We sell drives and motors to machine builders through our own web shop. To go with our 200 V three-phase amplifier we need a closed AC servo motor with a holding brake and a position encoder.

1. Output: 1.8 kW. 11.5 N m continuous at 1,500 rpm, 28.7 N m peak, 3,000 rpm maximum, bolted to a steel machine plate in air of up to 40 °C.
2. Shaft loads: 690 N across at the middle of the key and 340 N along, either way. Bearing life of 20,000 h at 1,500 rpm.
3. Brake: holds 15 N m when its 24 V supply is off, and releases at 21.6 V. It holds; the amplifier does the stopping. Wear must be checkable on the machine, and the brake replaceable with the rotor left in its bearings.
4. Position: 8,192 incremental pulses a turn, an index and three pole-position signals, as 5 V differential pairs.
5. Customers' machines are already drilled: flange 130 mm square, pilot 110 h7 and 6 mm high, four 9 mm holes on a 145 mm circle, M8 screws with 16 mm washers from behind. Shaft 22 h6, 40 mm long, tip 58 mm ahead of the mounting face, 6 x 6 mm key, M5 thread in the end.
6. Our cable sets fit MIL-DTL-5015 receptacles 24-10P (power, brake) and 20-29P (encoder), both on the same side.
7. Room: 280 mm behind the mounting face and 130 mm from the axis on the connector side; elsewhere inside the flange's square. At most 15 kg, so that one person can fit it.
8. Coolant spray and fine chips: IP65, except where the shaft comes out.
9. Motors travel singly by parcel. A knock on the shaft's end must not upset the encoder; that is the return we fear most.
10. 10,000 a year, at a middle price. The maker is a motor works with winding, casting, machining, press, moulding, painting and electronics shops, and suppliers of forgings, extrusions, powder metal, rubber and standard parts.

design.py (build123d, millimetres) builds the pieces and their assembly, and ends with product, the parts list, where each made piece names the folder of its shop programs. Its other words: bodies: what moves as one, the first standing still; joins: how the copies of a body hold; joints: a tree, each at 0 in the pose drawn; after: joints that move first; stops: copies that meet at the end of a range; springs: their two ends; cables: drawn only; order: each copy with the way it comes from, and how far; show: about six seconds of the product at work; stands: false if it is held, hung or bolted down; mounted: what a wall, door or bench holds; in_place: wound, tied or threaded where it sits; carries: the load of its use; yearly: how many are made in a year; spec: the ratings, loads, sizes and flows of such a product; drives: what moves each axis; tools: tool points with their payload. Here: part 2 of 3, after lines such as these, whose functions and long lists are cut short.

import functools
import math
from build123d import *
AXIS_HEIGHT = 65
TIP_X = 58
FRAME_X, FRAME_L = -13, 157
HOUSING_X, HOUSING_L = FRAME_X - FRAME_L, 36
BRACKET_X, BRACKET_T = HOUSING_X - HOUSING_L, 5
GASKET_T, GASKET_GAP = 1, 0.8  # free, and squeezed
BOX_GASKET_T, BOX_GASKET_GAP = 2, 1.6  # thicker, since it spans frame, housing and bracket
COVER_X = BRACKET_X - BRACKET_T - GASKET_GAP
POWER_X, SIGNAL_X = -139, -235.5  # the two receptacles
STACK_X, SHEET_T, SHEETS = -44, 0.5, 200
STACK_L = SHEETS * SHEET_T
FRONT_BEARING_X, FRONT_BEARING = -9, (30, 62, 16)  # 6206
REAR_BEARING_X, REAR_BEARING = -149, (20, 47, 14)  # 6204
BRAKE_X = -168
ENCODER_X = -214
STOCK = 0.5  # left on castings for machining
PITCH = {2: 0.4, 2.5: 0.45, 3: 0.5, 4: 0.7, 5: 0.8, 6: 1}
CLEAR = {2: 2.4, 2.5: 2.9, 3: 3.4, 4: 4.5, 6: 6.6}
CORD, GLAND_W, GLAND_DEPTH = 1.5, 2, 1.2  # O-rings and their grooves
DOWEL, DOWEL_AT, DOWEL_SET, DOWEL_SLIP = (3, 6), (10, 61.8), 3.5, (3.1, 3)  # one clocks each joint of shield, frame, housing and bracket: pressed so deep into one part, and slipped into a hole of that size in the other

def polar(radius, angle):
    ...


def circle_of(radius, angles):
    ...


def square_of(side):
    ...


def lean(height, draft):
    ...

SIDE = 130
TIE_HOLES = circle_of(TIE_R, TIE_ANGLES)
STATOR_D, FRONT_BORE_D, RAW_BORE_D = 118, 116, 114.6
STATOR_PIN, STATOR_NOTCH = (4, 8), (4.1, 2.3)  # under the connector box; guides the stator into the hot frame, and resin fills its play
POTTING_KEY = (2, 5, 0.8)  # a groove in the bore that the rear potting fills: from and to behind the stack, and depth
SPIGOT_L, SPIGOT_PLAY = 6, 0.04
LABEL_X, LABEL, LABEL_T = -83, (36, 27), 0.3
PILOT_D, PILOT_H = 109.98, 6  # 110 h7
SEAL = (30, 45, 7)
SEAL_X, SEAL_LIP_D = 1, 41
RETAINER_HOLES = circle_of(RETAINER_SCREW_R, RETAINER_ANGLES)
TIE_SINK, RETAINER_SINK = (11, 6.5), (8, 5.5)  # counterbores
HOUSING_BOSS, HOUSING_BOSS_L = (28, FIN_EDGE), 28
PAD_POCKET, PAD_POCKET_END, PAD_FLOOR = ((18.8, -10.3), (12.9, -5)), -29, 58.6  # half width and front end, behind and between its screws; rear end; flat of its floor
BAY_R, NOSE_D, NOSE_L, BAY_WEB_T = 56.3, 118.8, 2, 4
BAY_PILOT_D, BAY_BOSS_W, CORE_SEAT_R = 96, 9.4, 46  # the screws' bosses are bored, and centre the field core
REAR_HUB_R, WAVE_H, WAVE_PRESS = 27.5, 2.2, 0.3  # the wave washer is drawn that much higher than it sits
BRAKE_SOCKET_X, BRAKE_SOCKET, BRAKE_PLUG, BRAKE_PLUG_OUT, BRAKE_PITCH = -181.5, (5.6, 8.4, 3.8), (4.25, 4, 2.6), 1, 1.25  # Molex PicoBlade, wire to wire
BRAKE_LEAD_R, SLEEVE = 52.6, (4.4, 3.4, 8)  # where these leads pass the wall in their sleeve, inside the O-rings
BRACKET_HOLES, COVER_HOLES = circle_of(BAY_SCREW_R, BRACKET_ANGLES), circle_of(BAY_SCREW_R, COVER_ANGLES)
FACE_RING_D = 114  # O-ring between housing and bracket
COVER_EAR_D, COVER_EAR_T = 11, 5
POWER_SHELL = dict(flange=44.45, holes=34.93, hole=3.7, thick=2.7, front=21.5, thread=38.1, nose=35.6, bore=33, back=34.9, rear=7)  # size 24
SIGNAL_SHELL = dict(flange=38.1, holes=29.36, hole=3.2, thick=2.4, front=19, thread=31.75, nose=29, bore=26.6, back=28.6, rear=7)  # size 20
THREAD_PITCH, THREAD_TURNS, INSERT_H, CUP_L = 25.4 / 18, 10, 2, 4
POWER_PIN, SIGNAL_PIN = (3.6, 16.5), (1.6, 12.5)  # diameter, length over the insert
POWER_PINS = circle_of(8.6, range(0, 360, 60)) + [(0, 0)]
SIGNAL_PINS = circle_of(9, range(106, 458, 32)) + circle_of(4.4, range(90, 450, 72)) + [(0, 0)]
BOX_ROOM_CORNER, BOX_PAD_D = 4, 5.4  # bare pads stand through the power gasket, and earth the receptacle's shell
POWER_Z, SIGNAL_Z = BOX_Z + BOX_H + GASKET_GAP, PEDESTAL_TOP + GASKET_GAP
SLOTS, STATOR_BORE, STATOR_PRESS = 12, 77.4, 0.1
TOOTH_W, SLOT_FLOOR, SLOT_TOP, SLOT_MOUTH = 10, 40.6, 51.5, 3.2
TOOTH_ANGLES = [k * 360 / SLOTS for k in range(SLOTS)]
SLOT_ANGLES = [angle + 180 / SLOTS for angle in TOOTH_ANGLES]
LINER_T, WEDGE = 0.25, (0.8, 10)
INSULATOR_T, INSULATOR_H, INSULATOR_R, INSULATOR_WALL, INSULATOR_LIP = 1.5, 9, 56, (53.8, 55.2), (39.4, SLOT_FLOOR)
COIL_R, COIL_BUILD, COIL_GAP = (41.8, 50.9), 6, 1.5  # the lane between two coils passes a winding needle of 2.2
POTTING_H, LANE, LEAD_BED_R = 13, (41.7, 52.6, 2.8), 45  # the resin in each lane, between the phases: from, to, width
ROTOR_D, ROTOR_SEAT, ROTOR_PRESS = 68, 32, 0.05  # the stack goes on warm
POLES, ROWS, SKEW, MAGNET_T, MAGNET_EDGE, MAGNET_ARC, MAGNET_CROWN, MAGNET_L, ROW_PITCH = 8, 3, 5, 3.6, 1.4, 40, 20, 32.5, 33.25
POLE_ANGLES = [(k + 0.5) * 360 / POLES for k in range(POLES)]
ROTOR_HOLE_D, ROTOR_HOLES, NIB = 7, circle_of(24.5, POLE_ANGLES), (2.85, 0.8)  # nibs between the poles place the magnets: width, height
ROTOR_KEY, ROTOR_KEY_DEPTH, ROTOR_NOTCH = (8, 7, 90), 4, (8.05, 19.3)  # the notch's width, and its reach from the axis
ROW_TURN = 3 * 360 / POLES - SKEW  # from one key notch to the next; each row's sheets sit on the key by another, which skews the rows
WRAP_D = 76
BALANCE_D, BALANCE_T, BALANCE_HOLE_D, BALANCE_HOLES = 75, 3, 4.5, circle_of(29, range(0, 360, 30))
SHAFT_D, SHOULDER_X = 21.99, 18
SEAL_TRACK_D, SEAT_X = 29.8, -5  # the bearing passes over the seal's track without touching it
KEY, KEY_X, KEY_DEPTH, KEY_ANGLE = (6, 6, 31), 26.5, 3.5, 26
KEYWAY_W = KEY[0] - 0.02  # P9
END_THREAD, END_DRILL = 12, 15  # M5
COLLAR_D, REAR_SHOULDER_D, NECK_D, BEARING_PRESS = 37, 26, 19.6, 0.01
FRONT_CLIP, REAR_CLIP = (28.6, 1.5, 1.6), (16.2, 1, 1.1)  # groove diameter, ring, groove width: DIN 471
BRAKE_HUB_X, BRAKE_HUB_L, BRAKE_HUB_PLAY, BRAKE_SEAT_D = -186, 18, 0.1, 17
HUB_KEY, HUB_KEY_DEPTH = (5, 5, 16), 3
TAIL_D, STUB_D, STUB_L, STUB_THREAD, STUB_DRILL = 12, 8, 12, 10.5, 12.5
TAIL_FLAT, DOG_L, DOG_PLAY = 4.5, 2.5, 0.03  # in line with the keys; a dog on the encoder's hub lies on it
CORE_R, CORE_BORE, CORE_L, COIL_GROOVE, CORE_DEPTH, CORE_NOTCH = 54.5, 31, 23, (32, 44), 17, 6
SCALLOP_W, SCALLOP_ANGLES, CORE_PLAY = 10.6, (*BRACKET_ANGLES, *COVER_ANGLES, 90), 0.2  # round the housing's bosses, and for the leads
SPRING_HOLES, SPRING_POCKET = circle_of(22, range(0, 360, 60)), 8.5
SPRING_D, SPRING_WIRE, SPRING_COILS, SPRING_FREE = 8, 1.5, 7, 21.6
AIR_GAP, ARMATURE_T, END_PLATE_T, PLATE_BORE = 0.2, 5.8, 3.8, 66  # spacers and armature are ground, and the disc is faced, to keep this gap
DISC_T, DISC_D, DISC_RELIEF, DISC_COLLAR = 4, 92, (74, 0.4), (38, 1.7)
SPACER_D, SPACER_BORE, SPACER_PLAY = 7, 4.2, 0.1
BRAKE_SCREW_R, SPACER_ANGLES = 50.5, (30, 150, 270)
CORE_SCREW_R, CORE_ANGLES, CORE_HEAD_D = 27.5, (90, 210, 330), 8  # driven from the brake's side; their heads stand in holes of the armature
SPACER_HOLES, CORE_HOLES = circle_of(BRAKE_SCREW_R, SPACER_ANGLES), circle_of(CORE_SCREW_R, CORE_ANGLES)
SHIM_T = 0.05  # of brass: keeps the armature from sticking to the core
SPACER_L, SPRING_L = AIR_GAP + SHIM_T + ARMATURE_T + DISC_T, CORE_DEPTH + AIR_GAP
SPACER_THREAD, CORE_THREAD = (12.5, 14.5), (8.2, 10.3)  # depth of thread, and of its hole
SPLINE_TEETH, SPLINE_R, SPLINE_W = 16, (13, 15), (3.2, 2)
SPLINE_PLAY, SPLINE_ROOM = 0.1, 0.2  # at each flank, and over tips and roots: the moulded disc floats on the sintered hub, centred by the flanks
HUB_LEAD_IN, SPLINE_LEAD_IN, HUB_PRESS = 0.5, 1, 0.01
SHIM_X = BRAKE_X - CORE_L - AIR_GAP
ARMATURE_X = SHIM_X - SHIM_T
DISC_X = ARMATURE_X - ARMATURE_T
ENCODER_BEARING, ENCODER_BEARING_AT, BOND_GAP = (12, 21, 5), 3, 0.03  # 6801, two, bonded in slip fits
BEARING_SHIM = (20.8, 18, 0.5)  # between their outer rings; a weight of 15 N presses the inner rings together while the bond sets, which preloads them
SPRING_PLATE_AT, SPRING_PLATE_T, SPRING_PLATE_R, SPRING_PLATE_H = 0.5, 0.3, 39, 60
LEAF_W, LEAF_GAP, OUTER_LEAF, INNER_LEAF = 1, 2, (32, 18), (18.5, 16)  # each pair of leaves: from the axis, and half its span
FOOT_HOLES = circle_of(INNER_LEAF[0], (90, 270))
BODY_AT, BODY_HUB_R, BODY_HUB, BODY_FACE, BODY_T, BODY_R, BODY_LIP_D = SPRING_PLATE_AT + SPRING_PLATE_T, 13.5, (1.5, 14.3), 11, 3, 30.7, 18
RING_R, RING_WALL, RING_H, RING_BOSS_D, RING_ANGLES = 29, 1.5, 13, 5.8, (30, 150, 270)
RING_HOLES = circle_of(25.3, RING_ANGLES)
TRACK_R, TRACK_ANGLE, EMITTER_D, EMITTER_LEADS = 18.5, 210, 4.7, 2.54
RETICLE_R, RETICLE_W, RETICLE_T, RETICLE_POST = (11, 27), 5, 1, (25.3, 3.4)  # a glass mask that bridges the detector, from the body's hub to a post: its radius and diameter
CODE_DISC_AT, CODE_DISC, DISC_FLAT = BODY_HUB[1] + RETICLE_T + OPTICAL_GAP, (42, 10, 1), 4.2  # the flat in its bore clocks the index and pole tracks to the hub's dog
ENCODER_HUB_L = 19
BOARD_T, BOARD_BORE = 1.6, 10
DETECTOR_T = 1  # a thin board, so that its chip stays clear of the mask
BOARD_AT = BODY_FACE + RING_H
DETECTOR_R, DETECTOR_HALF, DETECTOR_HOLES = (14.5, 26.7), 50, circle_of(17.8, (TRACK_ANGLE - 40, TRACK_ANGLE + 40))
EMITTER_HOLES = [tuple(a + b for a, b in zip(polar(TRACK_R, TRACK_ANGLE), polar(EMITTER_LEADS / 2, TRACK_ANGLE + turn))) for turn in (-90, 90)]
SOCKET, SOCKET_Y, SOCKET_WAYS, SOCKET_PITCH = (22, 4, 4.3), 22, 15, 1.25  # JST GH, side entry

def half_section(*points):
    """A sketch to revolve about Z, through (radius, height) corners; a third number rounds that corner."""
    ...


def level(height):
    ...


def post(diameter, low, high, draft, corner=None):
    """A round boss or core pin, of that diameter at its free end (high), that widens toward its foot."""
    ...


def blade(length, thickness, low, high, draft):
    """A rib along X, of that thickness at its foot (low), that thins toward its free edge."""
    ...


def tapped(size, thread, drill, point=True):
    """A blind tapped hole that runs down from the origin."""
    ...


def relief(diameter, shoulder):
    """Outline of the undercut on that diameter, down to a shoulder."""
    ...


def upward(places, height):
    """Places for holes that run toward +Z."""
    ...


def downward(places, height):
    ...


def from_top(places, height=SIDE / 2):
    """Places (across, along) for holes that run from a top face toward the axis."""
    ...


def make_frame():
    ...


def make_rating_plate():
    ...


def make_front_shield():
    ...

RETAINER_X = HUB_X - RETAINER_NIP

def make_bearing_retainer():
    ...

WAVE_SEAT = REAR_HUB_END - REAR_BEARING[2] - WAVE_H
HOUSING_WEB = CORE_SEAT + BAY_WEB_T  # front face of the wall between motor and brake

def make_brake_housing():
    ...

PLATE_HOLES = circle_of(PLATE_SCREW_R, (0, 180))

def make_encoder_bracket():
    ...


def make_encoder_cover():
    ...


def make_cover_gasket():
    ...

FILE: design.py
def receptacle(shell, pins, pin_d):
    """Shell and insert of a box-mounting receptacle; the flange's underside lies on z = 0."""
    face, top = shell["thick"], shell["thick"] + shell["front"]
    crest, root, start = shell["thread"] / 2, shell["thread"] / 2 - 0.8, top - 2.5 - THREAD_TURNS * THREAD_PITCH
    thread = [point for k in range(THREAD_TURNS) for point in ((root, start + k * THREAD_PITCH), (crest, start + (k + 0.5) * THREAD_PITCH))]  # rings for the helix
    with BuildPart() as body:
        with BuildSketch():
            RectangleRounded(shell["flange"], shell["flange"], 3.5)
            with Locations(*square_of(shell["holes"])):
                Circle(shell["hole"] / 2, mode=Mode.SUBTRACT)
        extrude(amount=face)
        revolve(half_section((0, -shell["rear"]), (shell["back"] / 2, -shell["rear"]), (shell["back"] / 2, face), (root, face), *thread, (root, top - 2.5), (shell["nose"] / 2, top - 2), (shell["nose"] / 2, top, 0.4),
                             (shell["bore"] / 2, top), (shell["bore"] / 2, face + INSERT_H), (0, face + INSERT_H)), Axis.Z)
        with Locations((0, shell["bore"] / 2, face)):
            Cylinder(1.2, shell["front"] - 1, align=(Align.CENTER, Align.CENTER, Align.MIN))  # polarising key
        with Locations(*pins):
            Hole(pin_d / 2)
    return body.part


def contact(shell, pin):
    """A pin with its solder cup, in the receptacle's coordinates."""
    radius, tip, end = pin[0] / 2, shell["thick"] + INSERT_H + pin[1], -shell["rear"] - CUP_L
    with BuildPart() as part:
        revolve(half_section((0, tip), (radius, tip, 0.9 * radius), (radius, end), (0.7 * radius, end), (0.7 * radius, end + 3), (0, end + 3)), Axis.Z)
    return part.part


def receptacle_gasket(shell, hole):
    with BuildPart() as gasket:
        with BuildSketch():
            RectangleRounded(shell["flange"], shell["flange"], 3.5)
            Circle(shell["back"] / 2 + 0.3, mode=Mode.SUBTRACT)
            with Locations(*square_of(shell["holes"])):
                Circle(hole / 2, mode=Mode.SUBTRACT)
        extrude(amount=GASKET_T)
    return gasket.part


def make_power_receptacle():
    return receptacle(POWER_SHELL, POWER_PINS, POWER_PIN[0])


def make_power_pin():
    return contact(POWER_SHELL, POWER_PIN)


def make_power_gasket():
    return receptacle_gasket(POWER_SHELL, BOX_PAD_D + 0.4)


def make_encoder_receptacle():
    return receptacle(SIGNAL_SHELL, SIGNAL_PINS, SIGNAL_PIN[0])


def make_encoder_pin():
    return contact(SIGNAL_SHELL, SIGNAL_PIN)


def make_encoder_gasket():
    return receptacle_gasket(SIGNAL_SHELL, SIGNAL_SHELL["hole"])


# ================================================================ stator
def slot_outline(less=0.0):
    """One slot about the X axis, between two parallel-sided teeth, less an even margin."""
    half = math.radians(180 / SLOTS)
    side, floor, top = TOOTH_W / 2 + less, SLOT_FLOOR + less, SLOT_TOP - less

    def on_flank(along):
        return along * math.cos(half) + side * math.sin(half), along * math.sin(half) - side * math.cos(half)

    low, high = on_flank((floor - side * math.sin(half)) / math.cos(half)), on_flank(top)
    with BuildSketch() as slot:
        Polygon((low[0], -low[1]), (high[0], -high[1]), (top / math.cos(half), 0), high, low, align=None)
        fillet(slot.vertices().filter_by(lambda corner: abs(corner.Y) > 1), 0.6 - less)
    return slot.sketch


def stator_slots():
    with BuildSketch() as slots:
        with PolarLocations(0, SLOTS, SLOT_ANGLES[0]):
            add(slot_outline())
        with PolarLocations(STATOR_BORE / 2 + 1, SLOTS, SLOT_ANGLES[0]):
            Rectangle(4, SLOT_MOUTH)
    return slots.sketch


def make_stator_lamination():
    with BuildPart() as lamination:
        with BuildSketch():
            Circle((STATOR_D + STATOR_PRESS) / 2)
            Circle(STATOR_BORE / 2, mode=Mode.SUBTRACT)
            add(stator_slots(), mode=Mode.SUBTRACT)
            with Locations((0, STATOR_D / 2)):
                RectangleRounded(STATOR_NOTCH[0], 2 * STATOR_NOTCH[1], 0.5, mode=Mode.SUBTRACT)
        extrude(amount=SHEET_T)
    return lamination.part


@functools.cache
def make_end_insulator():
    with BuildPart() as insulator:
        with BuildSketch():
            Circle(INSULATOR_R)
            Circle(INSULATOR_LIP[0], mode=Mode.SUBTRACT)
            add(stator_slots(), mode=Mode.SUBTRACT)
        extrude(amount=INSULATOR_T)
        for inner, outer in (INSULATOR_WALL, INSULATOR_LIP):  # these keep the coils' ends in place
            revolve(half_section((inner, INSULATOR_T), (outer, INSULATOR_T), (outer - 0.1, INSULATOR_H), (inner + 0.1, INSULATOR_H)), Axis.Z)
        with PolarLocations(SLOT_FLOOR - 0.5, SLOTS, SLOT_ANGLES[0]):
            add(blade(3, SLOT_MOUTH + 2 * lean(INSULATOR_H - INSULATOR_T, 1), INSULATOR_H, INSULATOR_T, 1), mode=Mode.SUBTRACT)
    return insulator.part


LINED_L = STACK_L + 2 * INSULATOR_T


def make_slot_liner():
    with BuildPart() as liner:
        with BuildSketch():
            add(slot_outline())
            add(slot_outline(LINER_T), mode=Mode.SUBTRACT)
            with Locations((SLOT_FLOOR, 0)):
                Rectangle(2, SLOT_MOUTH + 1, mode=Mode.SUBTRACT)
        extrude(amount=LINED_L / 2, both=True)
    return liner.part


def make_slot_wedge():
    with BuildPart() as wedge:
        Box(*WEDGE, LINED_L)
    return wedge.part


@functools.cache
def make_coil():
    """52 turns of 0.85 mm wire, needle-wound round the tooth on the X axis; drawn as their bulk."""
    width = TOOTH_W + 2 * LINER_T
    flank = [(r, lean(r, 180 / SLOTS) - COIL_GAP) for r in COIL_R]
    with BuildPart() as coil:
        with BuildSketch(Plane.YZ.offset(COIL_R[0])):
            RectangleRounded(width + 2 * COIL_BUILD + 1, LINED_L + 2 * COIL_BUILD, COIL_BUILD)
            Rectangle(width, LINED_L, mode=Mode.SUBTRACT)
        extrude(amount=COIL_R[1] - COIL_R[0])
        with BuildSketch():
            Polygon(*[(r, -half) for r, half in flank], *flank[::-1], align=None)
        extrude(amount=LINED_L, both=True, mode=Mode.INTERSECT)
    return coil.part


def winding_head(bore):
    """The resin round one end of the winding, cast under vacuum against that bore of the frame."""
    with BuildPart() as head:
        revolve(half_section((STATOR_BORE / 2, INSULATOR_T), (INSULATOR_R, INSULATOR_T), (INSULATOR_R, 0), (bore / 2, 0), (bore / 2, POTTING_H), (STATOR_BORE / 2 + 1, POTTING_H), (STATOR_BORE / 2, POTTING_H - 2)), Axis.Z)
        add(make_end_insulator(), mode=Mode.SUBTRACT)
        with Locations((0, 0, -STACK_L / 2)), PolarLocations(0, SLOTS):
            add(make_coil(), mode=Mode.SUBTRACT)
    return head.part


def make_front_potting():
    inner, outer, width = LANE
    with BuildPart() as potting:
        add(winding_head(FRONT_BORE_D))
        with BuildSketch(level(INSULATOR_T)):  # it runs on through the slots, and parts the phases there
            with PolarLocations((inner + outer) / 2, SLOTS, SLOT_ANGLES[0]):
                Rectangle(outer - inner, width)
        extrude(amount=-LINED_L)
    return potting.part


def make_rear_potting():
    near, far, deep = POTTING_KEY
    with BuildPart() as potting:
        add(winding_head(STATOR_D))
        revolve(half_section((INSULATOR_R, near), (STATOR_D / 2 + deep, near), (STATOR_D / 2 + deep, far), (INSULATOR_R, far)), Axis.Z)  # stops the stator rearward
        with BuildSketch(level(INSULATOR_T + COIL_BUILD)):  # a bed for the three leads
            Polygon((0, 0), polar(SIDE + 20, 52), polar(SIDE + 20, 128), align=None)
            Circle(LEAD_BED_R, mode=Mode.SUBTRACT)
        extrude(amount=POTTING_H, mode=Mode.SUBTRACT)
    return potting.part


# ================================================================ shaft and rotor
FRONT_SEAT_D, REAR_SEAT_D, ROTOR_SEAT_D = FRONT_BEARING[0] + BEARING_PRESS, REAR_BEARING[0] + BEARING_PRESS, ROTOR_SEAT + ROTOR_PRESS
COLLAR_X, ROTOR_X = FRONT_BEARING_X - FRONT_BEARING[2], STACK_X + BALANCE_T
HUB_END_X, STUB_END_X = BRAKE_HUB_X - BRAKE_HUB_L - BRAKE_HUB_PLAY, ENCODER_X - STUB_L
HUB_KEY_X, ROTOR_KEY_X = BRAKE_HUB_X - BRAKE_HUB_L / 2, STACK_X - STACK_L / 2
HUB_SEAT_D, STUB_SEAT_D, FLAT_END_X = BRAKE_SEAT_D + HUB_PRESS, STUB_D - 0.02, ENCODER_X + DOG_L + 0.3
SUNK_KEYS = [(ROTOR_KEY, ROTOR_KEY_X, ROTOR_SEAT / 2 - ROTOR_KEY_DEPTH), (HUB_KEY, HUB_KEY_X, BRAKE_SEAT_D / 2 - HUB_KEY_DEPTH)]  # size, middle, floor
# Steps of the shaft as (diameter, start, chamfer there), from each end toward the collar
FRONT_STEPS = [(SHAFT_D, TIP_X, 1), (SEAL_TRACK_D, SHOULDER_X, 1), (FRONT_SEAT_D, SEAT_X, 0.5), (COLLAR_D, COLLAR_X, 0.5)]
REAR_STEPS = [(STUB_SEAT_D, STUB_END_X, 0.5), (TAIL_D, ENCODER_X, 0.3), (HUB_SEAT_D, HUB_END_X - 2.8, 0.5), (NECK_D, BRAKE_HUB_X, 0.2), (REAR_SEAT_D, REAR_BEARING_X - REAR_BEARING[2] - 1, 0.2),
              (REAR_SHOULDER_D, REAR_BEARING_X, 0.5), (ROTOR_SEAT_D, STACK_X - STACK_L - BALANCE_T - 1, 1), (COLLAR_D, ROTOR_X, 0.5)]
CLIP_GROOVES = [(FRONT_CLIP[0], FRONT_BEARING_X, FRONT_BEARING_X + FRONT_CLIP[2]), (REAR_CLIP[0], HUB_END_X - REAR_CLIP[2], HUB_END_X)]


def stepped(steps, way):
    """Outline (radius, height) of steps that grow in that way along Z."""
    points = []
    for diameter, start, edge in steps:
        if points and points[-1][0] < diameter / 2 - edge - 0.01:
            points.append((points[-1][0], start))
        points += [(max(diameter / 2 - edge, points[-1][0] if points else 0), start), (diameter / 2, start + way * edge)]
    return points


def make_shaft():
    with BuildPart() as shaft:
        revolve(half_section((0, TIP_X), *stepped(FRONT_STEPS, -1), *stepped(REAR_STEPS, 1)[::-1], (0, STUB_END_X)), Axis.Z)
        revolve(half_section(*relief(SHAFT_D, SHOULDER_X), (SHAFT_D / 2, SHOULDER_X)), Axis.Z, mode=Mode.SUBTRACT)
        for diameter, low, high in CLIP_GROOVES:
            revolve(half_section((diameter / 2, low), (COLLAR_D, low), (COLLAR_D, high), (diameter / 2, high)), Axis.Z, mode=Mode.SUBTRACT)
        with BuildSketch(Plane(from_top([(0, KEY_X + KEY[2])], SHAFT_D / 2 - KEY_DEPTH)[0])):  # runs out at the tip
            SlotOverall(2 * KEY[2], KEYWAY_W, rotation=90)
        for (width, _, length), middle, floor in SUNK_KEYS:
            with BuildSketch(Plane(from_top([(0, middle)], floor)[0])):
                SlotOverall(length, width, rotation=90)
        extrude(amount=KEY[1], mode=Mode.SUBTRACT)
        with Locations((0, TAIL_FLAT, FLAT_END_X)):
            Box(TAIL_D, TAIL_D, STUB_L, align=(Align.CENTER, Align.MIN, Align.MAX), mode=Mode.SUBTRACT)
        with Locations((0, 0, TIP_X)):
            add(tapped(5, END_THREAD, END_DRILL), mode=Mode.SUBTRACT)
        with Locations(*upward([(0, 0)], STUB_END_X)):
            add(tapped(4, STUB_THREAD, STUB_DRILL), mode=Mode.SUBTRACT)
    return shaft.part


def make_rotor_lamination():
    with BuildPart() as lamination:
        with BuildSketch():
            Circle(ROTOR_D / 2)
            with PolarLocations(ROTOR_D / 2, POLES):
                RectangleRounded(2 * NIB[1], NIB[0], 0.3)
            Circle(ROTOR_SEAT / 2, mode=Mode.SUBTRACT)
            with Locations(*[Rot(0, 0, row * ROW_TURN) for row in (1, 0, -1)]):
                RectangleRounded(*ROTOR_NOTCH, 0.3, align=(Align.CENTER, Align.MIN), mode=Mode.SUBTRACT)
            with Locations(*ROTOR_HOLES):
                Circle(ROTOR_HOLE_D / 2, mode=Mode.SUBTRACT)
        extrude(amount=SHEET_T)
    return lamination.part


BALANCE_BORE = ROTOR_SEAT
BALANCE_LEAD_IN = [(BALANCE_BORE / 2 + 0.5, BALANCE_T), (BALANCE_BORE / 2, BALANCE_T - 0.5)]


def make_balance_plate():
    with BuildPart() as plate:  # balancing putty goes into the ring of holes
        revolve(half_section((BALANCE_BORE / 2, 0), (BALANCE_D / 2, 0), (BALANCE_D / 2, BALANCE_T), *BALANCE_LEAD_IN), Axis.Z)
        with Locations(*BALANCE_HOLES):
            Hole(BALANCE_HOLE_D / 2)
    return plate.part


def make_magnet():
    inner, outer, edge = ROTOR_D / 2 + 0.02, ROTOR_D / 2 + MAGNET_T, ROTOR_D / 2 + MAGNET_EDGE
    with BuildPart() as magnet:  # thin at the edges, against cogging
        with BuildSketch():
            with BuildLine():
                ThreePointArc(*circle_of(inner, (-MAGNET_ARC / 2, 0, MAGNET_ARC / 2)))
                ThreePointArc(*circle_of(outer, (-MAGNET_CROWN / 2, 0, MAGNET_CROWN / 2)))
                for way in (-0.5, 0.5):
                    Polyline(polar(inner, way * MAGNET_ARC), polar(edge, way * MAGNET_ARC), polar(outer, way * MAGNET_CROWN))
            make_face()
        extrude(amount=MAGNET_L / 2, both=True)
    return magnet.part


def tube(outer, inner, length):
    with BuildPart() as part:
        with BuildSketch():
            Circle(outer / 2)
            Circle(inner / 2, mode=Mode.SUBTRACT)
        extrude(amount=length)
    return part.part


def make_rotor_wrap():
    return tube(WRAP_D, ROTOR_D + 2 * MAGNET_T, STACK_L)


# ================================================================ brake; Z runs rearward
def brake_outline():
    """Field core, armature and end plate fill the housing between its bosses; the scallops' floors lie in the pilot."""
    with BuildSketch() as outline:
        Circle(CORE_R)
        with Locations(*[Rot(0, 0, angle) * Pos(CORE_R, 0) for angle in SCALLOP_ANGLES]):
            Rectangle(20, SCALLOP_W, mode=Mode.SUBTRACT)
        Circle((BAY_PILOT_D - CORE_PLAY) / 2)
        fillet([corner for corner in outline.vertices() if min(abs(corner.X), abs(corner.Y)) > 1], 2)
    return outline.sketch


def core_cavities():
    """The coil's groove with its lead notch, and the springs' pockets."""
    with BuildSketch() as cavities:
        Circle(COIL_GROOVE[1])
        Rectangle(CORE_NOTCH, CORE_R, align=(Align.CENTER, Align.MIN))
        Circle(COIL_GROOVE[0], mode=Mode.SUBTRACT)
        add(brake_outline(), mode=Mode.INTERSECT)
        with Locations(*SPRING_HOLES):
            Circle(SPRING_POCKET / 2)
    return cavities.sketch


def core_bores():
    with BuildSketch() as bores:
        Circle(CORE_BORE / 2)
        with Locations(*CORE_HOLES):
            Circle(CLEAR[4] / 2)
    return bores.sketch


def make_field_core():
    with BuildPart() as core:
        extrude(brake_outline(), amount=CORE_L, dir=(0, 0, 1))
        extrude(core_bores(), amount=CORE_L, dir=(0, 0, 1), mode=Mode.SUBTRACT)
        extrude(core_cavities().moved(Pos(0, 0, CORE_L)), amount=CORE_DEPTH, dir=(0, 0, -1), mode=Mode.SUBTRACT)
        with Locations(*downward(SPACER_HOLES, CORE_L)):
            add(tapped(4, *SPACER_THREAD), mode=Mode.SUBTRACT)
    return core.part


def make_brake_coil():
    return tube(2 * COIL_GROOVE[1] - 0.2, 2 * COIL_GROOVE[0] + 0.2, CORE_DEPTH - 0.6)


def make_brake_spring():
    return tube(SPRING_D, SPRING_D - 2 * SPRING_WIRE, SPRING_L)


def armature_outline():
    with BuildSketch() as outline:
        add(brake_outline())
        Circle(CORE_BORE / 2, mode=Mode.SUBTRACT)
        with Locations(*CORE_HOLES):
            Circle(CORE_HEAD_D / 2, mode=Mode.SUBTRACT)
        with PolarLocations(BRAKE_SCREW_R + 5, len(SPACER_ANGLES), SPACER_ANGLES[0]):  # notches that slide on the spacers and take the torque
            SlotCenterToCenter(10, SPACER_D + SPACER_PLAY, mode=Mode.SUBTRACT)
    return outline.sketch


def make_armature():
    with BuildPart() as armature:
        extrude(armature_outline(), amount=ARMATURE_T, dir=(0, 0, 1))
    return armature.part


def make_armature_shim():
    with BuildPart() as shim:
        extrude(armature_outline(), amount=SHIM_T, dir=(0, 0, 1))
    return shim.part


def spline(play=0.0, room=0.0):
    (root, tip), (wide, narrow) = SPLINE_R, SPLINE_W
    with BuildSketch() as teeth:
        Circle(root + room)
        with PolarLocations(0, SPLINE_TEETH):
            Polygon((root - 0.3, -wide / 2 - play), (tip + room, -narrow / 2 - play), (tip + room, narrow / 2 + play), (root - 0.3, wide / 2 + play), align=None)
        fillet(teeth.vertices().filter_by(lambda corner: math.hypot(corner.X, corner.Y) > tip), 0.4 + play)
    return teeth.sketch


def make_friction_disc(stock=0.0):
    (ring, sunk), (collar, long) = DISC_RELIEF, DISC_COLLAR
    with BuildPart() as disc:
        revolve(half_section((0, sunk), (ring / 2 - sunk, sunk), (ring / 2 + stock, -stock), (DISC_D / 2, -stock), (DISC_D / 2, DISC_T + stock), (ring / 2 + stock, DISC_T + stock), (ring / 2 - sunk, DISC_T - sunk),
                             (collar / 2 + 0.5, DISC_T - sunk, 1), (collar / 2, DISC_T + long), (0, DISC_T + long)), Axis.Z)  # only the outer ring rubs
        extrude(spline(SPLINE_PLAY, SPLINE_ROOM), amount=DISC_T + long, dir=(0, 0, 1), mode=Mode.SUBTRACT)
        add(post(2 * SPLINE_R[0], sunk, sunk + SPLINE_LEAD_IN, 45), mode=Mode.SUBTRACT)
    return disc.part


def hub_bore(diameter=BRAKE_SEAT_D):
    with BuildSketch() as bore:
        Circle(diameter / 2)
        Rectangle(HUB_KEY[0], BRAKE_SEAT_D / 2 + HUB_KEY[1] - HUB_KEY_DEPTH + 0.3, align=(Align.CENTER, Align.MIN))
    return bore.sketch


HUB_BORE = [(BRAKE_SEAT_D / 2 + HUB_LEAD_IN, 0), (BRAKE_SEAT_D / 2, HUB_LEAD_IN), (BRAKE_SEAT_D / 2, BRAKE_HUB_L)]
HUB_NOSE = [(SPLINE_R[1] - 1.5 * SPLINE_LEAD_IN, BRAKE_HUB_L), (SPLINE_R[1] + 0.5, BRAKE_HUB_L - SPLINE_LEAD_IN - 0.3)]


def make_brake_hub():
    with BuildPart() as hub:
        extrude(spline(), amount=BRAKE_HUB_L, dir=(0, 0, 1))
        revolve(half_section(*HUB_BORE, *HUB_NOSE, (HUB_NOSE[-1][0], 0)), Axis.Z, mode=Mode.INTERSECT)  # lead-ins for the shaft and for the disc
        extrude(hub_bore(), amount=BRAKE_HUB_L, dir=(0, 0, 1), mode=Mode.SUBTRACT)
    return hub.part


def make_brake_spacer():
    return tube(SPACER_D, SPACER_BORE, SPACER_L)


def end_plate_blank():
    with BuildPart() as blank:
        extrude(brake_outline(), amount=END_PLATE_T, dir=(0, 0, 1))
        Hole(PLATE_BORE / 2)
    return blank.part


def make_brake_end_plate():
    with BuildPart() as plate:
        add(end_plate_blank())
        with Locations(*SPACER_HOLES):
            Hole(CLEAR[4] / 2)
    return plate.part


def make_brake_plug():
    """In the socket's coordinates; an offset rib keys it."""
    width, length, height = BRAKE_PLUG
    with BuildPart() as plug:
        with Locations((0, BRAKE_SOCKET[1] / 2 + BRAKE_PLUG_OUT, BRAKE_SOCKET[2] / 2)):
            Box(width, length, height, align=(Align.CENTER, Align.MAX, Align.CENTER))
            with Locations((width / 4, 0, height / 2)):
                Box(0.6, length, 0.6, align=(Align.CENTER, Align.MAX, Align.CENTER))
    return plug.part


def make_brake_socket():
    """Its mouth looks along +Y."""
    with BuildPart() as socket:
        Box(*BRAKE_SOCKET, align=(Align.CENTER, Align.CENTER, Align.MIN))
        add(make_brake_plug(), mode=Mode.SUBTRACT)
    return socket.part


# ================================================================ encoder; Z runs rearward
TAB_W, TAB_SLOT, FOOT_TAB_D = 9, 2.4, 6.4  # dog and flat bring the pole tracks within 1 degree of the magnets; the slots trim 2 degrees each way


def make_spring_plate():
    """A stiff frame hangs on the bracket by two upright leaves, and carries the body by two level ones: soft across and along the shaft, stiff against turning."""
    (outer, tall), (inner, wide) = OUTER_LEAF, INNER_LEAF
    with BuildPart() as plate:
        with BuildSketch():
            Rectangle(2 * outer + LEAF_W, SPRING_PLATE_H)
            Circle(SPRING_PLATE_R, mode=Mode.INTERSECT)
            RectangleRounded(2 * wide, 2 * inner - LEAF_W, 1, mode=Mode.SUBTRACT)
            with PolarLocations(outer - (LEAF_W + LEAF_GAP) / 2, 2):
                RectangleRounded(LEAF_GAP, 2 * tall, 0.8, mode=Mode.SUBTRACT)
            with PolarLocations(inner + LEAF_W / 2 + LEAF_GAP, 2, 90):
                RectangleRounded(2 * LEAF_GAP, 2 * wide, 1, mode=Mode.SUBTRACT)
            with PolarLocations(outer - LEAF_W / 2, 2):
                RectangleRounded(SPRING_PLATE_R - outer, TAB_W, 0.8, align=(Align.MIN, Align.CENTER))
            with Locations(*FOOT_HOLES):
                Circle(FOOT_TAB_D / 2)
                Circle(CLEAR[2.5] / 2, mode=Mode.SUBTRACT)
            with Locations(*PLATE_HOLES):
                SlotCenterToCenter(TAB_SLOT, CLEAR[3], rotation=90, mode=Mode.SUBTRACT)
        extrude(amount=SPRING_PLATE_T)
    return plate.part


BODY_SEAT_R, HUB_SEAT_R = (ENCODER_BEARING[1] + BOND_GAP) / 2, (ENCODER_BEARING[0] - BOND_GAP) / 2
BODY_BORE = [(BODY_SEAT_R + 0.3, BODY_HUB[1]), (BODY_SEAT_R, BODY_HUB[1] - 0.3), (BODY_SEAT_R, ENCODER_BEARING_AT), (BODY_LIP_D / 2, ENCODER_BEARING_AT), (BODY_LIP_D / 2, BODY_HUB[0] - 1)]
FOOT_THREAD, BODY_RIM = (6, 7), BODY_FACE + 1


@functools.cache
def encoder_body_casting():
    under, rim, top = BODY_FACE - BODY_T, BODY_RIM + STOCK, BODY_HUB[1] + STOCK
    with BuildPart() as casting:
        revolve(half_section((0, BODY_HUB[0]), (BODY_HUB_R, BODY_HUB[0]), (BODY_HUB_R + 0.25, under, 1), (BODY_R - 0.15, under), (BODY_R, rim), (RING_R + 0.25, rim), (RING_R + 0.1, BODY_FACE),
                             (BODY_HUB_R + 0.2, BODY_FACE), (BODY_HUB_R, top), (0, top)), Axis.Z)
        with Locations(polar(RETICLE_POST[0], TRACK_ANGLE)):
            add(post(RETICLE_POST[1], BODY_FACE, top, 2))
        with Locations(*FOOT_HOLES):
            add(post(6, under, BODY_AT, 3))
        with Locations(*[Rot(0, 0, angle) * Pos(BODY_HUB_R + 1.5, 0) for angle in (90, 270)]):
            add(blade(6, 3, under, BODY_HUB[0] + 1, 3))
        with Locations(*RING_HOLES):
            add(post(5.6, under, under - 3, 3))
        add(post(ENCODER_BEARING[1] - 2 * STOCK - 0.4, top, ENCODER_BEARING_AT + STOCK, 2, corner=0.8), mode=Mode.SUBTRACT)
    return casting.part


def make_encoder_body():
    with BuildPart() as body:
        add(encoder_body_casting())
        split(bisect_by=level(BODY_HUB[1]), keep=Keep.BOTTOM)  # the mask's seats are faced with the bearings' shoulder
        revolve(half_section((RING_R, BODY_RIM), (BODY_R + 1, BODY_RIM), (BODY_R + 1, BODY_HUB[1]), (RING_R, BODY_HUB[1])), Axis.Z, mode=Mode.SUBTRACT)
        revolve(half_section((0, BODY_HUB[1]), *BODY_BORE, (0, BODY_BORE[-1][1])), Axis.Z, mode=Mode.SUBTRACT)
        with Locations(*upward(FOOT_HOLES, BODY_AT)):
            add(tapped(2.5, *FOOT_THREAD), mode=Mode.SUBTRACT)
        with Locations(*RING_HOLES):
            Hole(1.25)  # M2.5
        with Locations(*DETECTOR_HOLES):
            Hole(1)  # M2
    return body.part


BEARINGS_AT = (ENCODER_BEARING_AT, ENCODER_BEARING_AT + ENCODER_BEARING[2] + BEARING_SHIM[2])
BEARINGS_END = BEARINGS_AT[1] + ENCODER_BEARING[2]
HUB_OUTLINE = [(HUB_SEAT_R - 0.3, -DOG_L), (HUB_SEAT_R, 0.3 - DOG_L), (HUB_SEAT_R, BEARINGS_END), (7.2, BEARINGS_END), (7.2, BEARINGS_END + 0.6), (10, BEARINGS_END + 0.6), (10, CODE_DISC_AT),
               (CODE_DISC[1] / 2 - 0.02, CODE_DISC_AT), (CODE_DISC[1] / 2 - 0.02, ENCODER_HUB_L - 0.5), (CODE_DISC[1] / 2 - 0.52, ENCODER_HUB_L)]
HUB_SOCKET = [(STUB_D / 2 + 0.3, -DOG_L), (STUB_D / 2 + 0.3, 0), (STUB_D / 2, 0.3), (STUB_D / 2, STUB_L + 0.5), (CLEAR[4] / 2, STUB_L + 0.5)]
DOG_FACE, PILOT_FLAT = TAIL_FLAT + DOG_PLAY, DISC_FLAT - 0.02


def make_encoder_hub():
    with BuildPart() as hub:
        revolve(half_section(*HUB_OUTLINE, (CLEAR[4] / 2, ENCODER_HUB_L), *HUB_SOCKET[::-1]), Axis.Z)
        with Locations((0, DOG_FACE, 0)):
            Box(TAIL_D, TAIL_D, DOG_L, align=(Align.CENTER, Align.MAX, Align.MAX), mode=Mode.SUBTRACT)
        with Locations((0, PILOT_FLAT, CODE_DISC_AT)):
            Box(TAIL_D, TAIL_D, ENCODER_HUB_L, align=(Align.CENTER, Align.MIN, Align.MIN), mode=Mode.SUBTRACT)
    return hub.part


def make_bearing_shim():
    return tube(*BEARING_SHIM)


def make_code_disc():
    outer, bore, thick = CODE_DISC
    with BuildPart() as disc:
        with BuildSketch():
            Circle(outer / 2)
            Circle(bore / 2, mode=Mode.SUBTRACT)
            with Locations((0, DISC_FLAT)):
                Rectangle(bore, bore / 2, align=(Align.CENTER, Align.MIN))
        extrude(amount=thick)
    return disc.part


def make_reticle():
    """Its grating is set true to the body's bore under a microscope, and bonded."""
    with BuildPart() as reticle:
        Box(RETICLE_R[1] - RETICLE_R[0], RETICLE_W, RETICLE_T, align=(Align.MIN, Align.CENTER, Align.MIN))
    return reticle.part


EMITTER_SEAT = RING_H - 1.6  # the emitter's collar lies here


def emitter_seat():
    return post(EMITTER_D + 1.2, RING_H, EMITTER_SEAT, 1)

def make_dust_ring():
    inner, shelf = RING_R - RING_WALL, RING_H - RING_WALL
    with BuildPart() as ring:
        revolve(half_section((inner + 0.1, 0), (RING_R - 0.15, 0), (RING_R, RING_H), (inner - 0.05, RING_H)), Axis.Z)
        with Locations(*RING_HOLES):
            add(post(RING_BOSS_D - 0.3, RING_H, 0, 0.7))
        with Locations(*[Rot(0, 0, angle) * Pos(inner - 0.7, 0) for angle in RING_ANGLES]):
            add(blade(3, RING_BOSS_D - 0.6, RING_H, 0, 0.7))
        with BuildSketch(level(shelf)):  # the arm that carries the emitter over the disc's tracks
            with Locations(Rot(0, 0, TRACK_ANGLE) * Pos(RING_R - 1, 0)):
                RectangleRounded(RING_R - TRACK_R + 4, 10, 1, align=(Align.MAX, Align.CENTER))
        extrude(amount=RING_WALL)
        with Locations(polar(TRACK_R, TRACK_ANGLE)):
            add(post(EMITTER_D + 3.3, shelf, shelf - 2.5, 1))
            add(emitter_seat(), mode=Mode.SUBTRACT)
            Hole(EMITTER_D / 2 + 0.05)
        with Locations(*RING_HOLES):
            add(post(CLEAR[2.5] - 0.15, 0, RING_H, 0.6), mode=Mode.SUBTRACT)
    return ring.part


def make_emitter():
    """A TO-46 can; the collar's underside lies on z = 0, the collimating lens looks down."""
    with BuildPart() as emitter:
        revolve(half_section((0, 0.4), (EMITTER_D / 2 + 0.35, 0.4), (EMITTER_D / 2 + 0.35, 0), (EMITTER_D / 2, 0), (EMITTER_D / 2, -4.8, 1.6), (0, -4.8)), Axis.Z)
        with BuildSketch(level(0.4)):
            with Locations((0, -EMITTER_LEADS / 2), (0, EMITTER_LEADS / 2)):
                Circle(0.35)
        extrude(amount=3.8)
    return emitter.part


def make_main_board():
    with BuildPart() as board:
        add(tube(2 * RING_R, BOARD_BORE, BOARD_T))
        with Locations(*RING_HOLES):
            Hole(1.35)
        with Locations(*EMITTER_HOLES):
            Hole(0.45)
    return board.part


def make_detector_board():
    with BuildPart() as board:
        with BuildSketch():
            with BuildLine():
                for radius in DETECTOR_R:
                    ThreePointArc(*circle_of(radius, (TRACK_ANGLE - DETECTOR_HALF, TRACK_ANGLE, TRACK_ANGLE + DETECTOR_HALF)))
                for angle in (TRACK_ANGLE - DETECTOR_HALF, TRACK_ANGLE + DETECTOR_HALF):
                    Line(polar(DETECTOR_R[0], angle), polar(DETECTOR_R[1], angle))
            make_face()
            with Locations(*DETECTOR_HOLES):
                Circle(1.1, mode=Mode.SUBTRACT)
            with PolarLocations(RETICLE_POST[0] + 2, 1, TRACK_ANGLE):
                SlotCenterToCenter(4, RETICLE_POST[1] + 1, mode=Mode.SUBTRACT)
        extrude(amount=DETECTOR_T, dir=(0, 0, 1))
    return board.part


def make_board_socket():
    """Its mouth looks along +Y; an offset rib keys the plug."""
    width, depth, height = SOCKET
    with BuildPart() as socket:
        Box(width, depth, height, align=(Align.CENTER, Align.CENTER, Align.MIN))
        with Locations((0, 0.8, height / 2)):
            Box(width - 1.6, depth, height - 1.4, mode=Mode.SUBTRACT)
        with Locations((width / 4, 0, 0.7)):
            Box(1, depth, 0.6, align=(Align.CENTER, Align.CENTER, Align.MIN))
    return socket.part


PLUG_L, PLUG_GRIP = 5.7, 0.04


def make_board_plug():
    """In the socket's coordinates."""
    width, depth, height = SOCKET
    with BuildPart() as plug:
        with Locations((0, 0.8 - depth / 2, height / 2)):
            Box(width - 1.6, PLUG_L, height - 1.4 + PLUG_GRIP, align=(Align.CENTER, Align.MIN, Align.CENTER))
        with Locations((width / 4, 0, 0.7)):
            Box(1.1, 3 * depth, 0.65, align=(Align.CENTER, Align.CENTER, Align.MIN), mode=Mode.SUBTRACT)
    return plug.part


# ================================================================ standard parts
def shank(size, length):
    return [(0, -length), (size / 2 - 0.6 * PITCH[size], -length), (size / 2, 0.6 * PITCH[size] - length), (size / 2, 0)]


def make_cap_screw(size, length):
    """ISO 4762."""
    head, key = {4: (7, 3), 6: (10, 5)}[size]
    with BuildPart() as screw:
        revolve(half_section(*shank(size, length), (head / 2, 0), (head / 2, 0.9 * size), (0.45 * head, size), (0, size)), Axis.Z)
        with BuildSketch(level(size)):
            RegularPolygon(key / 2, 6, major_radius=False)
        extrude(amount=-0.55 * size, mode=Mode.SUBTRACT)
    return screw.part


def make_button_screw(size, length):
    """ISO 7380."""
    head, high, key = {4: (7.6, 2.2, 2.5)}[size]
    with BuildPart() as screw:
        revolve(half_section(*shank(size, length), (head / 2, 0), (head / 2, 0.15 * high), (0.42 * head, 0.6 * high, 2), (0.21 * head, high), (0, high)), Axis.Z)
        with BuildSketch(level(high)):
            RegularPolygon(key / 2, 6, major_radius=False)
        extrude(amount=-0.6 * high, mode=Mode.SUBTRACT)
    return screw.part


def make_pan_screw(size, length):
    """ISO 7045."""
    head, high = {2: (4, 1.6), 2.5: (5, 2.1), 3: (5.6, 2.4), 4: (8, 3.1)}[size]
    with BuildPart() as screw:
        revolve(half_section(*shank(size, length), (head / 2, 0), (head / 2, high, 0.55 * high), (0, high)), Axis.Z)
        with BuildSketch(level(high)):
            Rectangle(0.5 * head, 0.12 * head)
            Rectangle(0.12 * head, 0.5 * head)
        extrude(amount=-0.6 * high, mode=Mode.SUBTRACT)
    return screw.part


def make_spring_washer(outer, inner, thick):
    """DIN 7980, pressed flat."""
    with BuildPart() as washer:
        add(tube(outer, inner, thick))
        with Locations(Location((outer / 2, 0, thick / 2), (30, 0, 0))):
            Box(outer / 2, 0.3, 4 * thick, mode=Mode.SUBTRACT)
    return washer.part


def make_sealing_washer():
    """A steel ring with a rubber lip bonded inside it, pressed flat."""
    return tube(*M3_SEAL)


def make_pin(diameter, length):
    """ISO 2338."""
    radius, edge = diameter / 2, 0.1 * diameter
    with BuildPart() as pin:
        revolve(half_section((0, 0), (radius - edge, 0), (radius, edge), (radius, length - edge), (radius - edge, length), (0, length)), Axis.Z)
    return pin.part


def make_lead_sleeve():
    return tube(*SLEEVE)


def ring_split(bearing):
    return bearing[0] + 0.32 * (bearing[1] - bearing[0])


def make_inner_ring(bearing):
    bore, split_r, width, edge = bearing[0] / 2, ring_split(bearing) / 2, bearing[2], min(bearing[2] / 16, 1)
    with BuildPart() as ring:
        revolve(half_section((bore + edge, 0), (split_r, 0), (split_r, width), (bore + edge, width), (bore, width - edge), (bore, edge)), Axis.Z)
    return ring.part


def make_outer_ring(bearing):
    """With its balls and seals."""
    outer, split_r, width = bearing[1] / 2, ring_split(bearing) / 2 + 0.03, bearing[2]
    with BuildPart() as ring:
        revolve(half_section((split_r, 0), (outer - 0.3, 0), (outer, 0.3), (outer, width - 0.3), (outer - 0.3, width), (split_r, width)), Axis.Z)
    return ring.part


def raceway(bearing, play=0.0):
    """The room that the balls sweep."""
    with BuildPart() as room:
        with Locations((0, 0, bearing[2] / 2)):
            Torus((bearing[0] + bearing[1]) / 4, 0.15 * (bearing[1] - bearing[0]) + play)
    return room.part


def make_grooved_inner_ring(bearing):
    with BuildPart() as ring:
        add(make_inner_ring(bearing))
        add(raceway(bearing, 0.02), mode=Mode.SUBTRACT)
    return ring.part


def make_ball_ring(bearing):
    """The outer ring, with its balls standing in the inner ring's groove."""
    with BuildPart() as ring:
        add(make_outer_ring(bearing))
        add(raceway(bearing))
    return ring.part


def make_o_ring(bore):
    """Round, and drawn into groove and seat by its squeeze of 20%."""
    with BuildPart() as ring:
        Torus((bore + CORD) / 2, CORD / 2)
    return ring.part


def make_shaft_seal():
    """DIN 3760 A; the air side lies on z = 0."""
    r, room, width = SEAL_TRACK_D / 2, (SEAL[1] - SEAL_TRACK_D) / 2, SEAL[2]
    case = [(0.93, 0), (1, 0.1), (1, 0.9), (0.93, 1), (0.76, 1), (0.72, 0.95), (0.72, 0.28)]
    lip = [(0.3, 0.28), (0.25, 0.42), (0.3, 0.56), (0.3, 0.76), (0.36, 0.8), (0.36, 0.88), (0.3, 0.95), (0.23, 0.95), (0, 0.72), (0.205, 0.28), (0.22, 0)]
    with BuildPart() as seal:
        revolve(half_section(*[(r + a * room, b * width) for a, b in case], *[(r + a * width, b * width) for a, b in lip]), Axis.Z)
    return seal.part


def make_wave_washer():
    outer, inner, thick = 46.6, 39.2, 0.6
    wave = (WAVE_H + WAVE_PRESS - thick) / 2
    edges = [Edge.make_spline([(*polar(d / 2, a), wave + wave * math.cos(math.radians(3 * a))) for a in range(0, 360, 10)], periodic=True) for d in (inner, outer)]
    with BuildPart() as washer:
        extrude(Face.make_surface_from_curves(*edges), amount=thick, dir=(0, 0, 1))
    return washer.part


def make_circlip(clip, lug, back, hole, wide, gap):
    """DIN 471, sprung into its groove."""
    inner, across = clip[0] / 2, (gap + wide) / 2
    down = math.sqrt((inner + lug - hole) ** 2 - across**2)
    with BuildPart() as ring:
        with BuildSketch():
            with Locations((0, 0.2 * back)):
                Circle(inner + 0.8 * back)
            with Locations((-across, -0.6 * inner), (across, -0.6 * inner)):
                Rectangle(wide, inner + lug, align=(Align.CENTER, Align.MAX))
            Circle(inner + lug, mode=Mode.INTERSECT)
            Circle(inner, mode=Mode.SUBTRACT)
            Rectangle(gap, inner + 2 * lug, align=(Align.CENTER, Align.MAX), mode=Mode.SUBTRACT)
            with Locations((-across, -down), (across, -down)):
                Circle(hole / 2, mode=Mode.SUBTRACT)
        extrude(amount=clip[1])
    return ring.part


def make_key(size, square_end=False):
    """DIN 6885; its length runs along X."""
    width, height, length = size
    with BuildPart() as key:
        with BuildSketch():
            SlotOverall(length, width)
            if square_end:
                Rectangle(length / 2, width, align=(Align.MAX, Align.CENTER))
        extrude(amount=height)
        chamfer(key.edges().group_by(Axis.Z)[0] + key.edges().group_by(Axis.Z)[-1], 0.3)
    return key.part


LUG_T, LUG_W, LUG_L, LUG_D, LUG_BARREL = 1.6, 8, 14, 4.2, 7


def make_earth_lug():
    """The wire leaves along +X."""
    with BuildPart() as lug:
        with BuildSketch():
            Circle(LUG_W / 2)
            Rectangle(LUG_W / 2 + 0.1, LUG_W, align=(Align.MIN, Align.CENTER))
            Circle(2.15, mode=Mode.SUBTRACT)
        extrude(amount=LUG_T)
        with BuildSketch(Plane.YZ.offset(LUG_W / 2)), Locations((0, LUG_T / 2)):
            RectangleRounded(LUG_W, LUG_T, 0.2 * LUG_T)
        with BuildSketch(Plane.YZ.offset(LUG_L - LUG_BARREL)), Locations((0, LUG_D / 2)):
            RectangleRounded(LUG_D, LUG_D, LUG_D / 2 - 0.02)
        loft()
        with Locations(Location((LUG_L - LUG_BARREL / 2, 0, LUG_D / 2), (0, 90, 0))):
            Cylinder(LUG_D / 2, LUG_BARREL)
            Cylinder(1.3, LUG_BARREL, mode=Mode.SUBTRACT)
    return lug.part


# ================================================================ places
def ahead(x):
    """On the axis at x, with Z toward the shaft's tip and Y up."""
    return Location(Plane((x, 0, AXIS_HEIGHT), x_dir=(0, 1, 0), z_dir=(1, 0, 0)))


def astern(x):
    """On the axis at x, with Z toward the encoder and Y up."""
    return Location(Plane((x, 0, AXIS_HEIGHT), x_dir=(0, -1, 0), z_dir=(-1, 0, 0)))


def on_top(x, height, y=0):
    return Location((x, y, AXIS_HEIGHT + height))


def encoder(length):
    return astern(ENCODER_X - length)


TURNED = Rot(0, 0, KEY_ANGLE)
GASKET_SINK, BOX_GASKET_SINK = (GASKET_T - GASKET_GAP) / 2, (BOX_GASKET_T - BOX_GASKET_GAP) / 2
M6_WASHER, M4_WASHER, M3_WASHER, M3_SEAL = (9.9, 6.1, 1.6), (7, 4.1, 1.2), (5.6, 3.1, 1), (7.5, 3, 1)
END_PLATE_X = DISC_X - DISC_T
SOCKET_PLACE, BRAKE_SOCKET_PLACE = encoder(BOARD_AT + BOARD_T) * Pos(0, SOCKET_Y), on_top(BRAKE_SOCKET_X, PAD_FLOOR)
SHEET_ROWS = [1 - int((k + 0.5) * ROWS / SHEETS) for k in range(SHEETS)]  # the row of magnets that each rotor sheet carries
ROTOR_KEY_PLACE, HUB_KEY_PLACE = [ahead(0) * TURNED * from_top([(0, middle)], floor)[0] * Rot(0, 0, 90) for _, middle, floor in SUNK_KEYS]

if __name__ == "__main__":
    stator_lamination, rotor_lamination, insulator, balance_plate = make_stator_lamination(), make_rotor_lamination(), make_end_insulator(), make_balance_plate()
    liner, wedge, coil, magnet = make_slot_liner(), make_slot_wedge(), make_coil(), make_magnet()
    spring, spacer, power_pin, encoder_pin = make_brake_spring(), make_brake_spacer(), make_power_pin(), make_encoder_pin()
    small_inner, small_outer = make_inner_ring(ENCODER_BEARING), make_outer_ring(ENCODER_BEARING)
    front_screw, rear_screw, long_screw = make_cap_screw(6, 20), make_cap_screw(6, 40), make_cap_screw(4, 30)
    bracket_screw, cover_screw, brake_screw = make_cap_screw(4, 12), make_cap_screw(4, 16), make_button_screw(4, 25)
    box_screw, receptacle_screw, lid_screw, plate_screw = make_pan_screw(3, 35), make_pan_screw(3, 10), make_pan_screw(3, 8), make_pan_screw(3, 5)
    foot_screw, board_screw, detector_screw = make_pan_screw(2.5, 5), make_pan_screw(2.5, 20), make_pan_screw(2, 4)
    rear_washer, small_washer, box_washer = make_spring_washer(*M6_WASHER), make_spring_washer(*M4_WASHER), make_sealing_washer()
    receptacle_washer, dowel = make_spring_washer(*M3_WASHER), make_pin(*DOWEL)
    middle, power_face, signal_face = ahead(STACK_X - STACK_L / 2), POWER_Z + POWER_SHELL["thick"], SIGNAL_Z + SIGNAL_SHELL["thick"]
    assembly = Compound(children=[
        ahead(0) * make_front_shield(),  # Front shield-1
        ahead(FRAME_X) * make_frame(),  # Frame-1
        ahead(HOUSING_X) * make_brake_housing(),  # Brake housing-1
        astern(BRACKET_X) * make_encoder_bracket(),  # Encoder bracket-1
        astern(COVER_X) * make_encoder_cover(),  # Encoder cover-1
        astern(COVER_X + GASKET_T - GASKET_SINK) * make_cover_gasket(),  # Cover gasket-1
        on_top(LABEL_X, SIDE / 2) * make_rating_plate(),  # Rating plate-1
        ahead(RETAINER_X) * make_bearing_retainer(),  # Bearing retainer-1
        astern(FRONT_BEARING_X) * make_ball_ring(FRONT_BEARING),  # Front bearing outer ring-1
        astern(FRONT_BEARING_X) * make_grooved_inner_ring(FRONT_BEARING),  # Front bearing inner ring-1
        astern(REAR_BEARING_X) * make_ball_ring(REAR_BEARING),  # Rear bearing outer ring-1
        astern(REAR_BEARING_X) * make_grooved_inner_ring(REAR_BEARING),  # Rear bearing inner ring-1
        ahead(HOUSING_X + WAVE_SEAT - WAVE_PRESS / 2) * make_wave_washer(),  # Wave washer-1
        astern(SEAL_X) * make_shaft_seal(),  # Shaft seal-1
        ahead(FRAME_X - SPIGOT_L / 2) * make_o_ring(FRONT_BORE_D - GLAND_DEPTH - CORD),  # Front O-ring-1
        ahead(HOUSING_X + SPIGOT_L / 2) * make_o_ring(STATOR_D - GLAND_DEPTH - CORD),  # Rear O-ring-1
        ahead(BRACKET_X - NOSE_L - GLAND_DEPTH / 2) * make_o_ring(FACE_RING_D),  # Bracket O-ring-1
        *[ahead(x) * Pos(*DOWEL_AT) * dowel for x in (FRAME_X - DOWEL_SET, HOUSING_X + DOWEL_SET - DOWEL[1], BRACKET_X + DOWEL_SET - DOWEL[1])],  # Dowel
        *[ahead(-TIE_SINK[1]) * Pos(*at) * front_screw for at in TIE_HOLES],  # Front screw
        *[ahead(PILOT_H - RETAINER_SINK[1]) * Pos(*at) * long_screw for at in RETAINER_HOLES],  # Retainer screw
        *[ahead(HOUSING_X) * at * rear_washer for at in upward(TIE_HOLES, -HOUSING_BOSS_L)],  # Rear washer
        *[ahead(HOUSING_X) * at * rear_screw for at in upward(TIE_HOLES, -HOUSING_BOSS_L - M6_WASHER[2])],  # Rear screw
        *[astern(BRACKET_X - BRACKET_T) * Pos(*at) * bracket_screw for at in BRACKET_HOLES],  # Bracket screw
        *[astern(COVER_X - COVER_EAR_T) * Pos(*at) * cover_screw for at in COVER_HOLES],  # Cover screw
        *[astern(STACK_X - k * SHEET_T) * stator_lamination for k in range(SHEETS)],  # Stator lamination
        on_top(POWER_X, SIDE / 2 - STATOR_PIN[1]) * make_pin(*STATOR_PIN),  # Stator pin-1
        ahead(STACK_X) * insulator,  # End insulator-1
        astern(STACK_X - STACK_L) * insulator,  # End insulator-2
        *[middle * Rot(0, 0, angle) * liner for angle in SLOT_ANGLES],  # Slot liner
        *[middle * Rot(0, 0, angle) * Pos(SLOT_FLOOR + LINER_T + WEDGE[0] / 2, 0) * wedge for angle in SLOT_ANGLES],  # Slot wedge
        *[middle * Rot(0, 0, angle) * coil for angle in TOOTH_ANGLES],  # Coil
        ahead(STACK_X) * make_front_potting(),  # Front potting-1
        astern(STACK_X - STACK_L) * make_rear_potting(),  # Rear potting-1
        ahead(0) * TURNED * make_shaft(),  # Shaft-1
        ahead(0) * TURNED * from_top([(0, KEY_X + KEY[2] / 2)], SHAFT_D / 2 - KEY_DEPTH)[0] * Rot(0, 0, 90) * make_key(KEY, square_end=True),  # Shaft key-1
        ahead(FRONT_BEARING_X) * make_circlip(FRONT_CLIP, 5, 3.5, 2, 4, 4.2),  # Front circlip-1
        ahead(STACK_X) * TURNED * balance_plate,  # Balance plate-1
        ahead(STACK_X - STACK_L - BALANCE_T) * TURNED * balance_plate,  # Balance plate-2
        ROTOR_KEY_PLACE * make_key(ROTOR_KEY),  # Rotor key-1
        *[ahead(STACK_X - (k + 1) * SHEET_T) * TURNED * Rot(0, 0, -row * ROW_TURN) * rotor_lamination for k, row in enumerate(SHEET_ROWS)],  # Rotor lamination
        *[middle * TURNED * Location((0, 0, row * ROW_PITCH), (0, 0, angle + row * SKEW)) * magnet for row in (1, 0, -1) for angle in POLE_ANGLES],  # Magnet
        astern(STACK_X) * make_rotor_wrap(),  # Rotor wrap-1
        ahead(HOUSING_X + HOUSING_WEB + 2 - SLEEVE[2]) * Pos(0, BRAKE_LEAD_R) * make_lead_sleeve(),  # Lead sleeve-1
        astern(BRAKE_X) * make_field_core(),  # Field core-1
        astern(BRAKE_X - CORE_L + CORE_DEPTH) * make_brake_coil(),  # Brake coil-1
        *[astern(BRAKE_X - CORE_L + CORE_DEPTH) * Pos(*at) * spring for at in SPRING_HOLES],  # Brake spring
        astern(SHIM_X) * make_armature_shim(),  # Armature shim-1
        astern(ARMATURE_X) * make_armature(),  # Armature-1
        astern(DISC_X) * TURNED.inverse() * make_friction_disc(),  # Friction disc-1
        astern(END_PLATE_X) * make_brake_end_plate(),  # Brake end plate-1
        *[astern(BRAKE_X - CORE_L) * Pos(*at) * spacer for at in SPACER_HOLES],  # Brake spacer
        *[astern(END_PLATE_X - END_PLATE_T) * Pos(*at) * brake_screw for at in SPACER_HOLES],  # Brake screw
        *[astern(BRAKE_X - CORE_L) * Pos(*at) * long_screw for at in CORE_HOLES],  # Core screw
        BRAKE_SOCKET_PLACE * make_brake_socket(),  # Brake socket-1
        BRAKE_SOCKET_PLACE * make_brake_plug(),  # Brake plug-1
        astern(BRAKE_HUB_X) * TURNED.inverse() * make_brake_hub(),  # Brake hub-1
        HUB_KEY_PLACE * make_key(HUB_KEY),  # Hub key-1
        astern(HUB_END_X) * make_circlip(REAR_CLIP, 3.8, 2.3, 1.7, 3.4, 3.3),  # Hub circlip-1
        encoder(SPRING_PLATE_AT) * make_spring_plate(),  # Spring plate-1
        *[encoder(BODY_AT) * Pos(*at) * plate_screw for at in PLATE_HOLES],  # Spring plate screw
        *[encoder(0) * at * foot_screw for at in upward(FOOT_HOLES, SPRING_PLATE_AT)],  # Foot screw
        encoder(0) * make_encoder_body(),  # Encoder body-1
        *[encoder(at) * small_outer for at in BEARINGS_AT],  # Encoder bearing outer ring
        *[encoder(at) * small_inner for at in BEARINGS_AT],  # Encoder bearing inner ring
        encoder(BEARINGS_AT[1] - BEARING_SHIM[2]) * make_bearing_shim(),  # Bearing shim-1
        encoder(0) * TURNED.inverse() * make_encoder_hub(),  # Encoder hub-1
        encoder(ENCODER_HUB_L) * small_washer,  # Encoder hub washer-1
        encoder(ENCODER_HUB_L + M4_WASHER[2]) * cover_screw,  # Encoder hub screw-1
        encoder(CODE_DISC_AT) * TURNED.inverse() * make_code_disc(),  # Code disc-1
        encoder(BODY_HUB[1]) * Rot(0, 0, TRACK_ANGLE) * Pos(RETICLE_R[0], 0) * make_reticle(),  # Reticle-1
        encoder(BODY_FACE) * make_detector_board(),  # Detector board-1
        *[encoder(BODY_FACE + DETECTOR_T) * Pos(*at) * detector_screw for at in DETECTOR_HOLES],  # Detector screw
        encoder(BODY_FACE) * make_dust_ring(),  # Dust ring-1
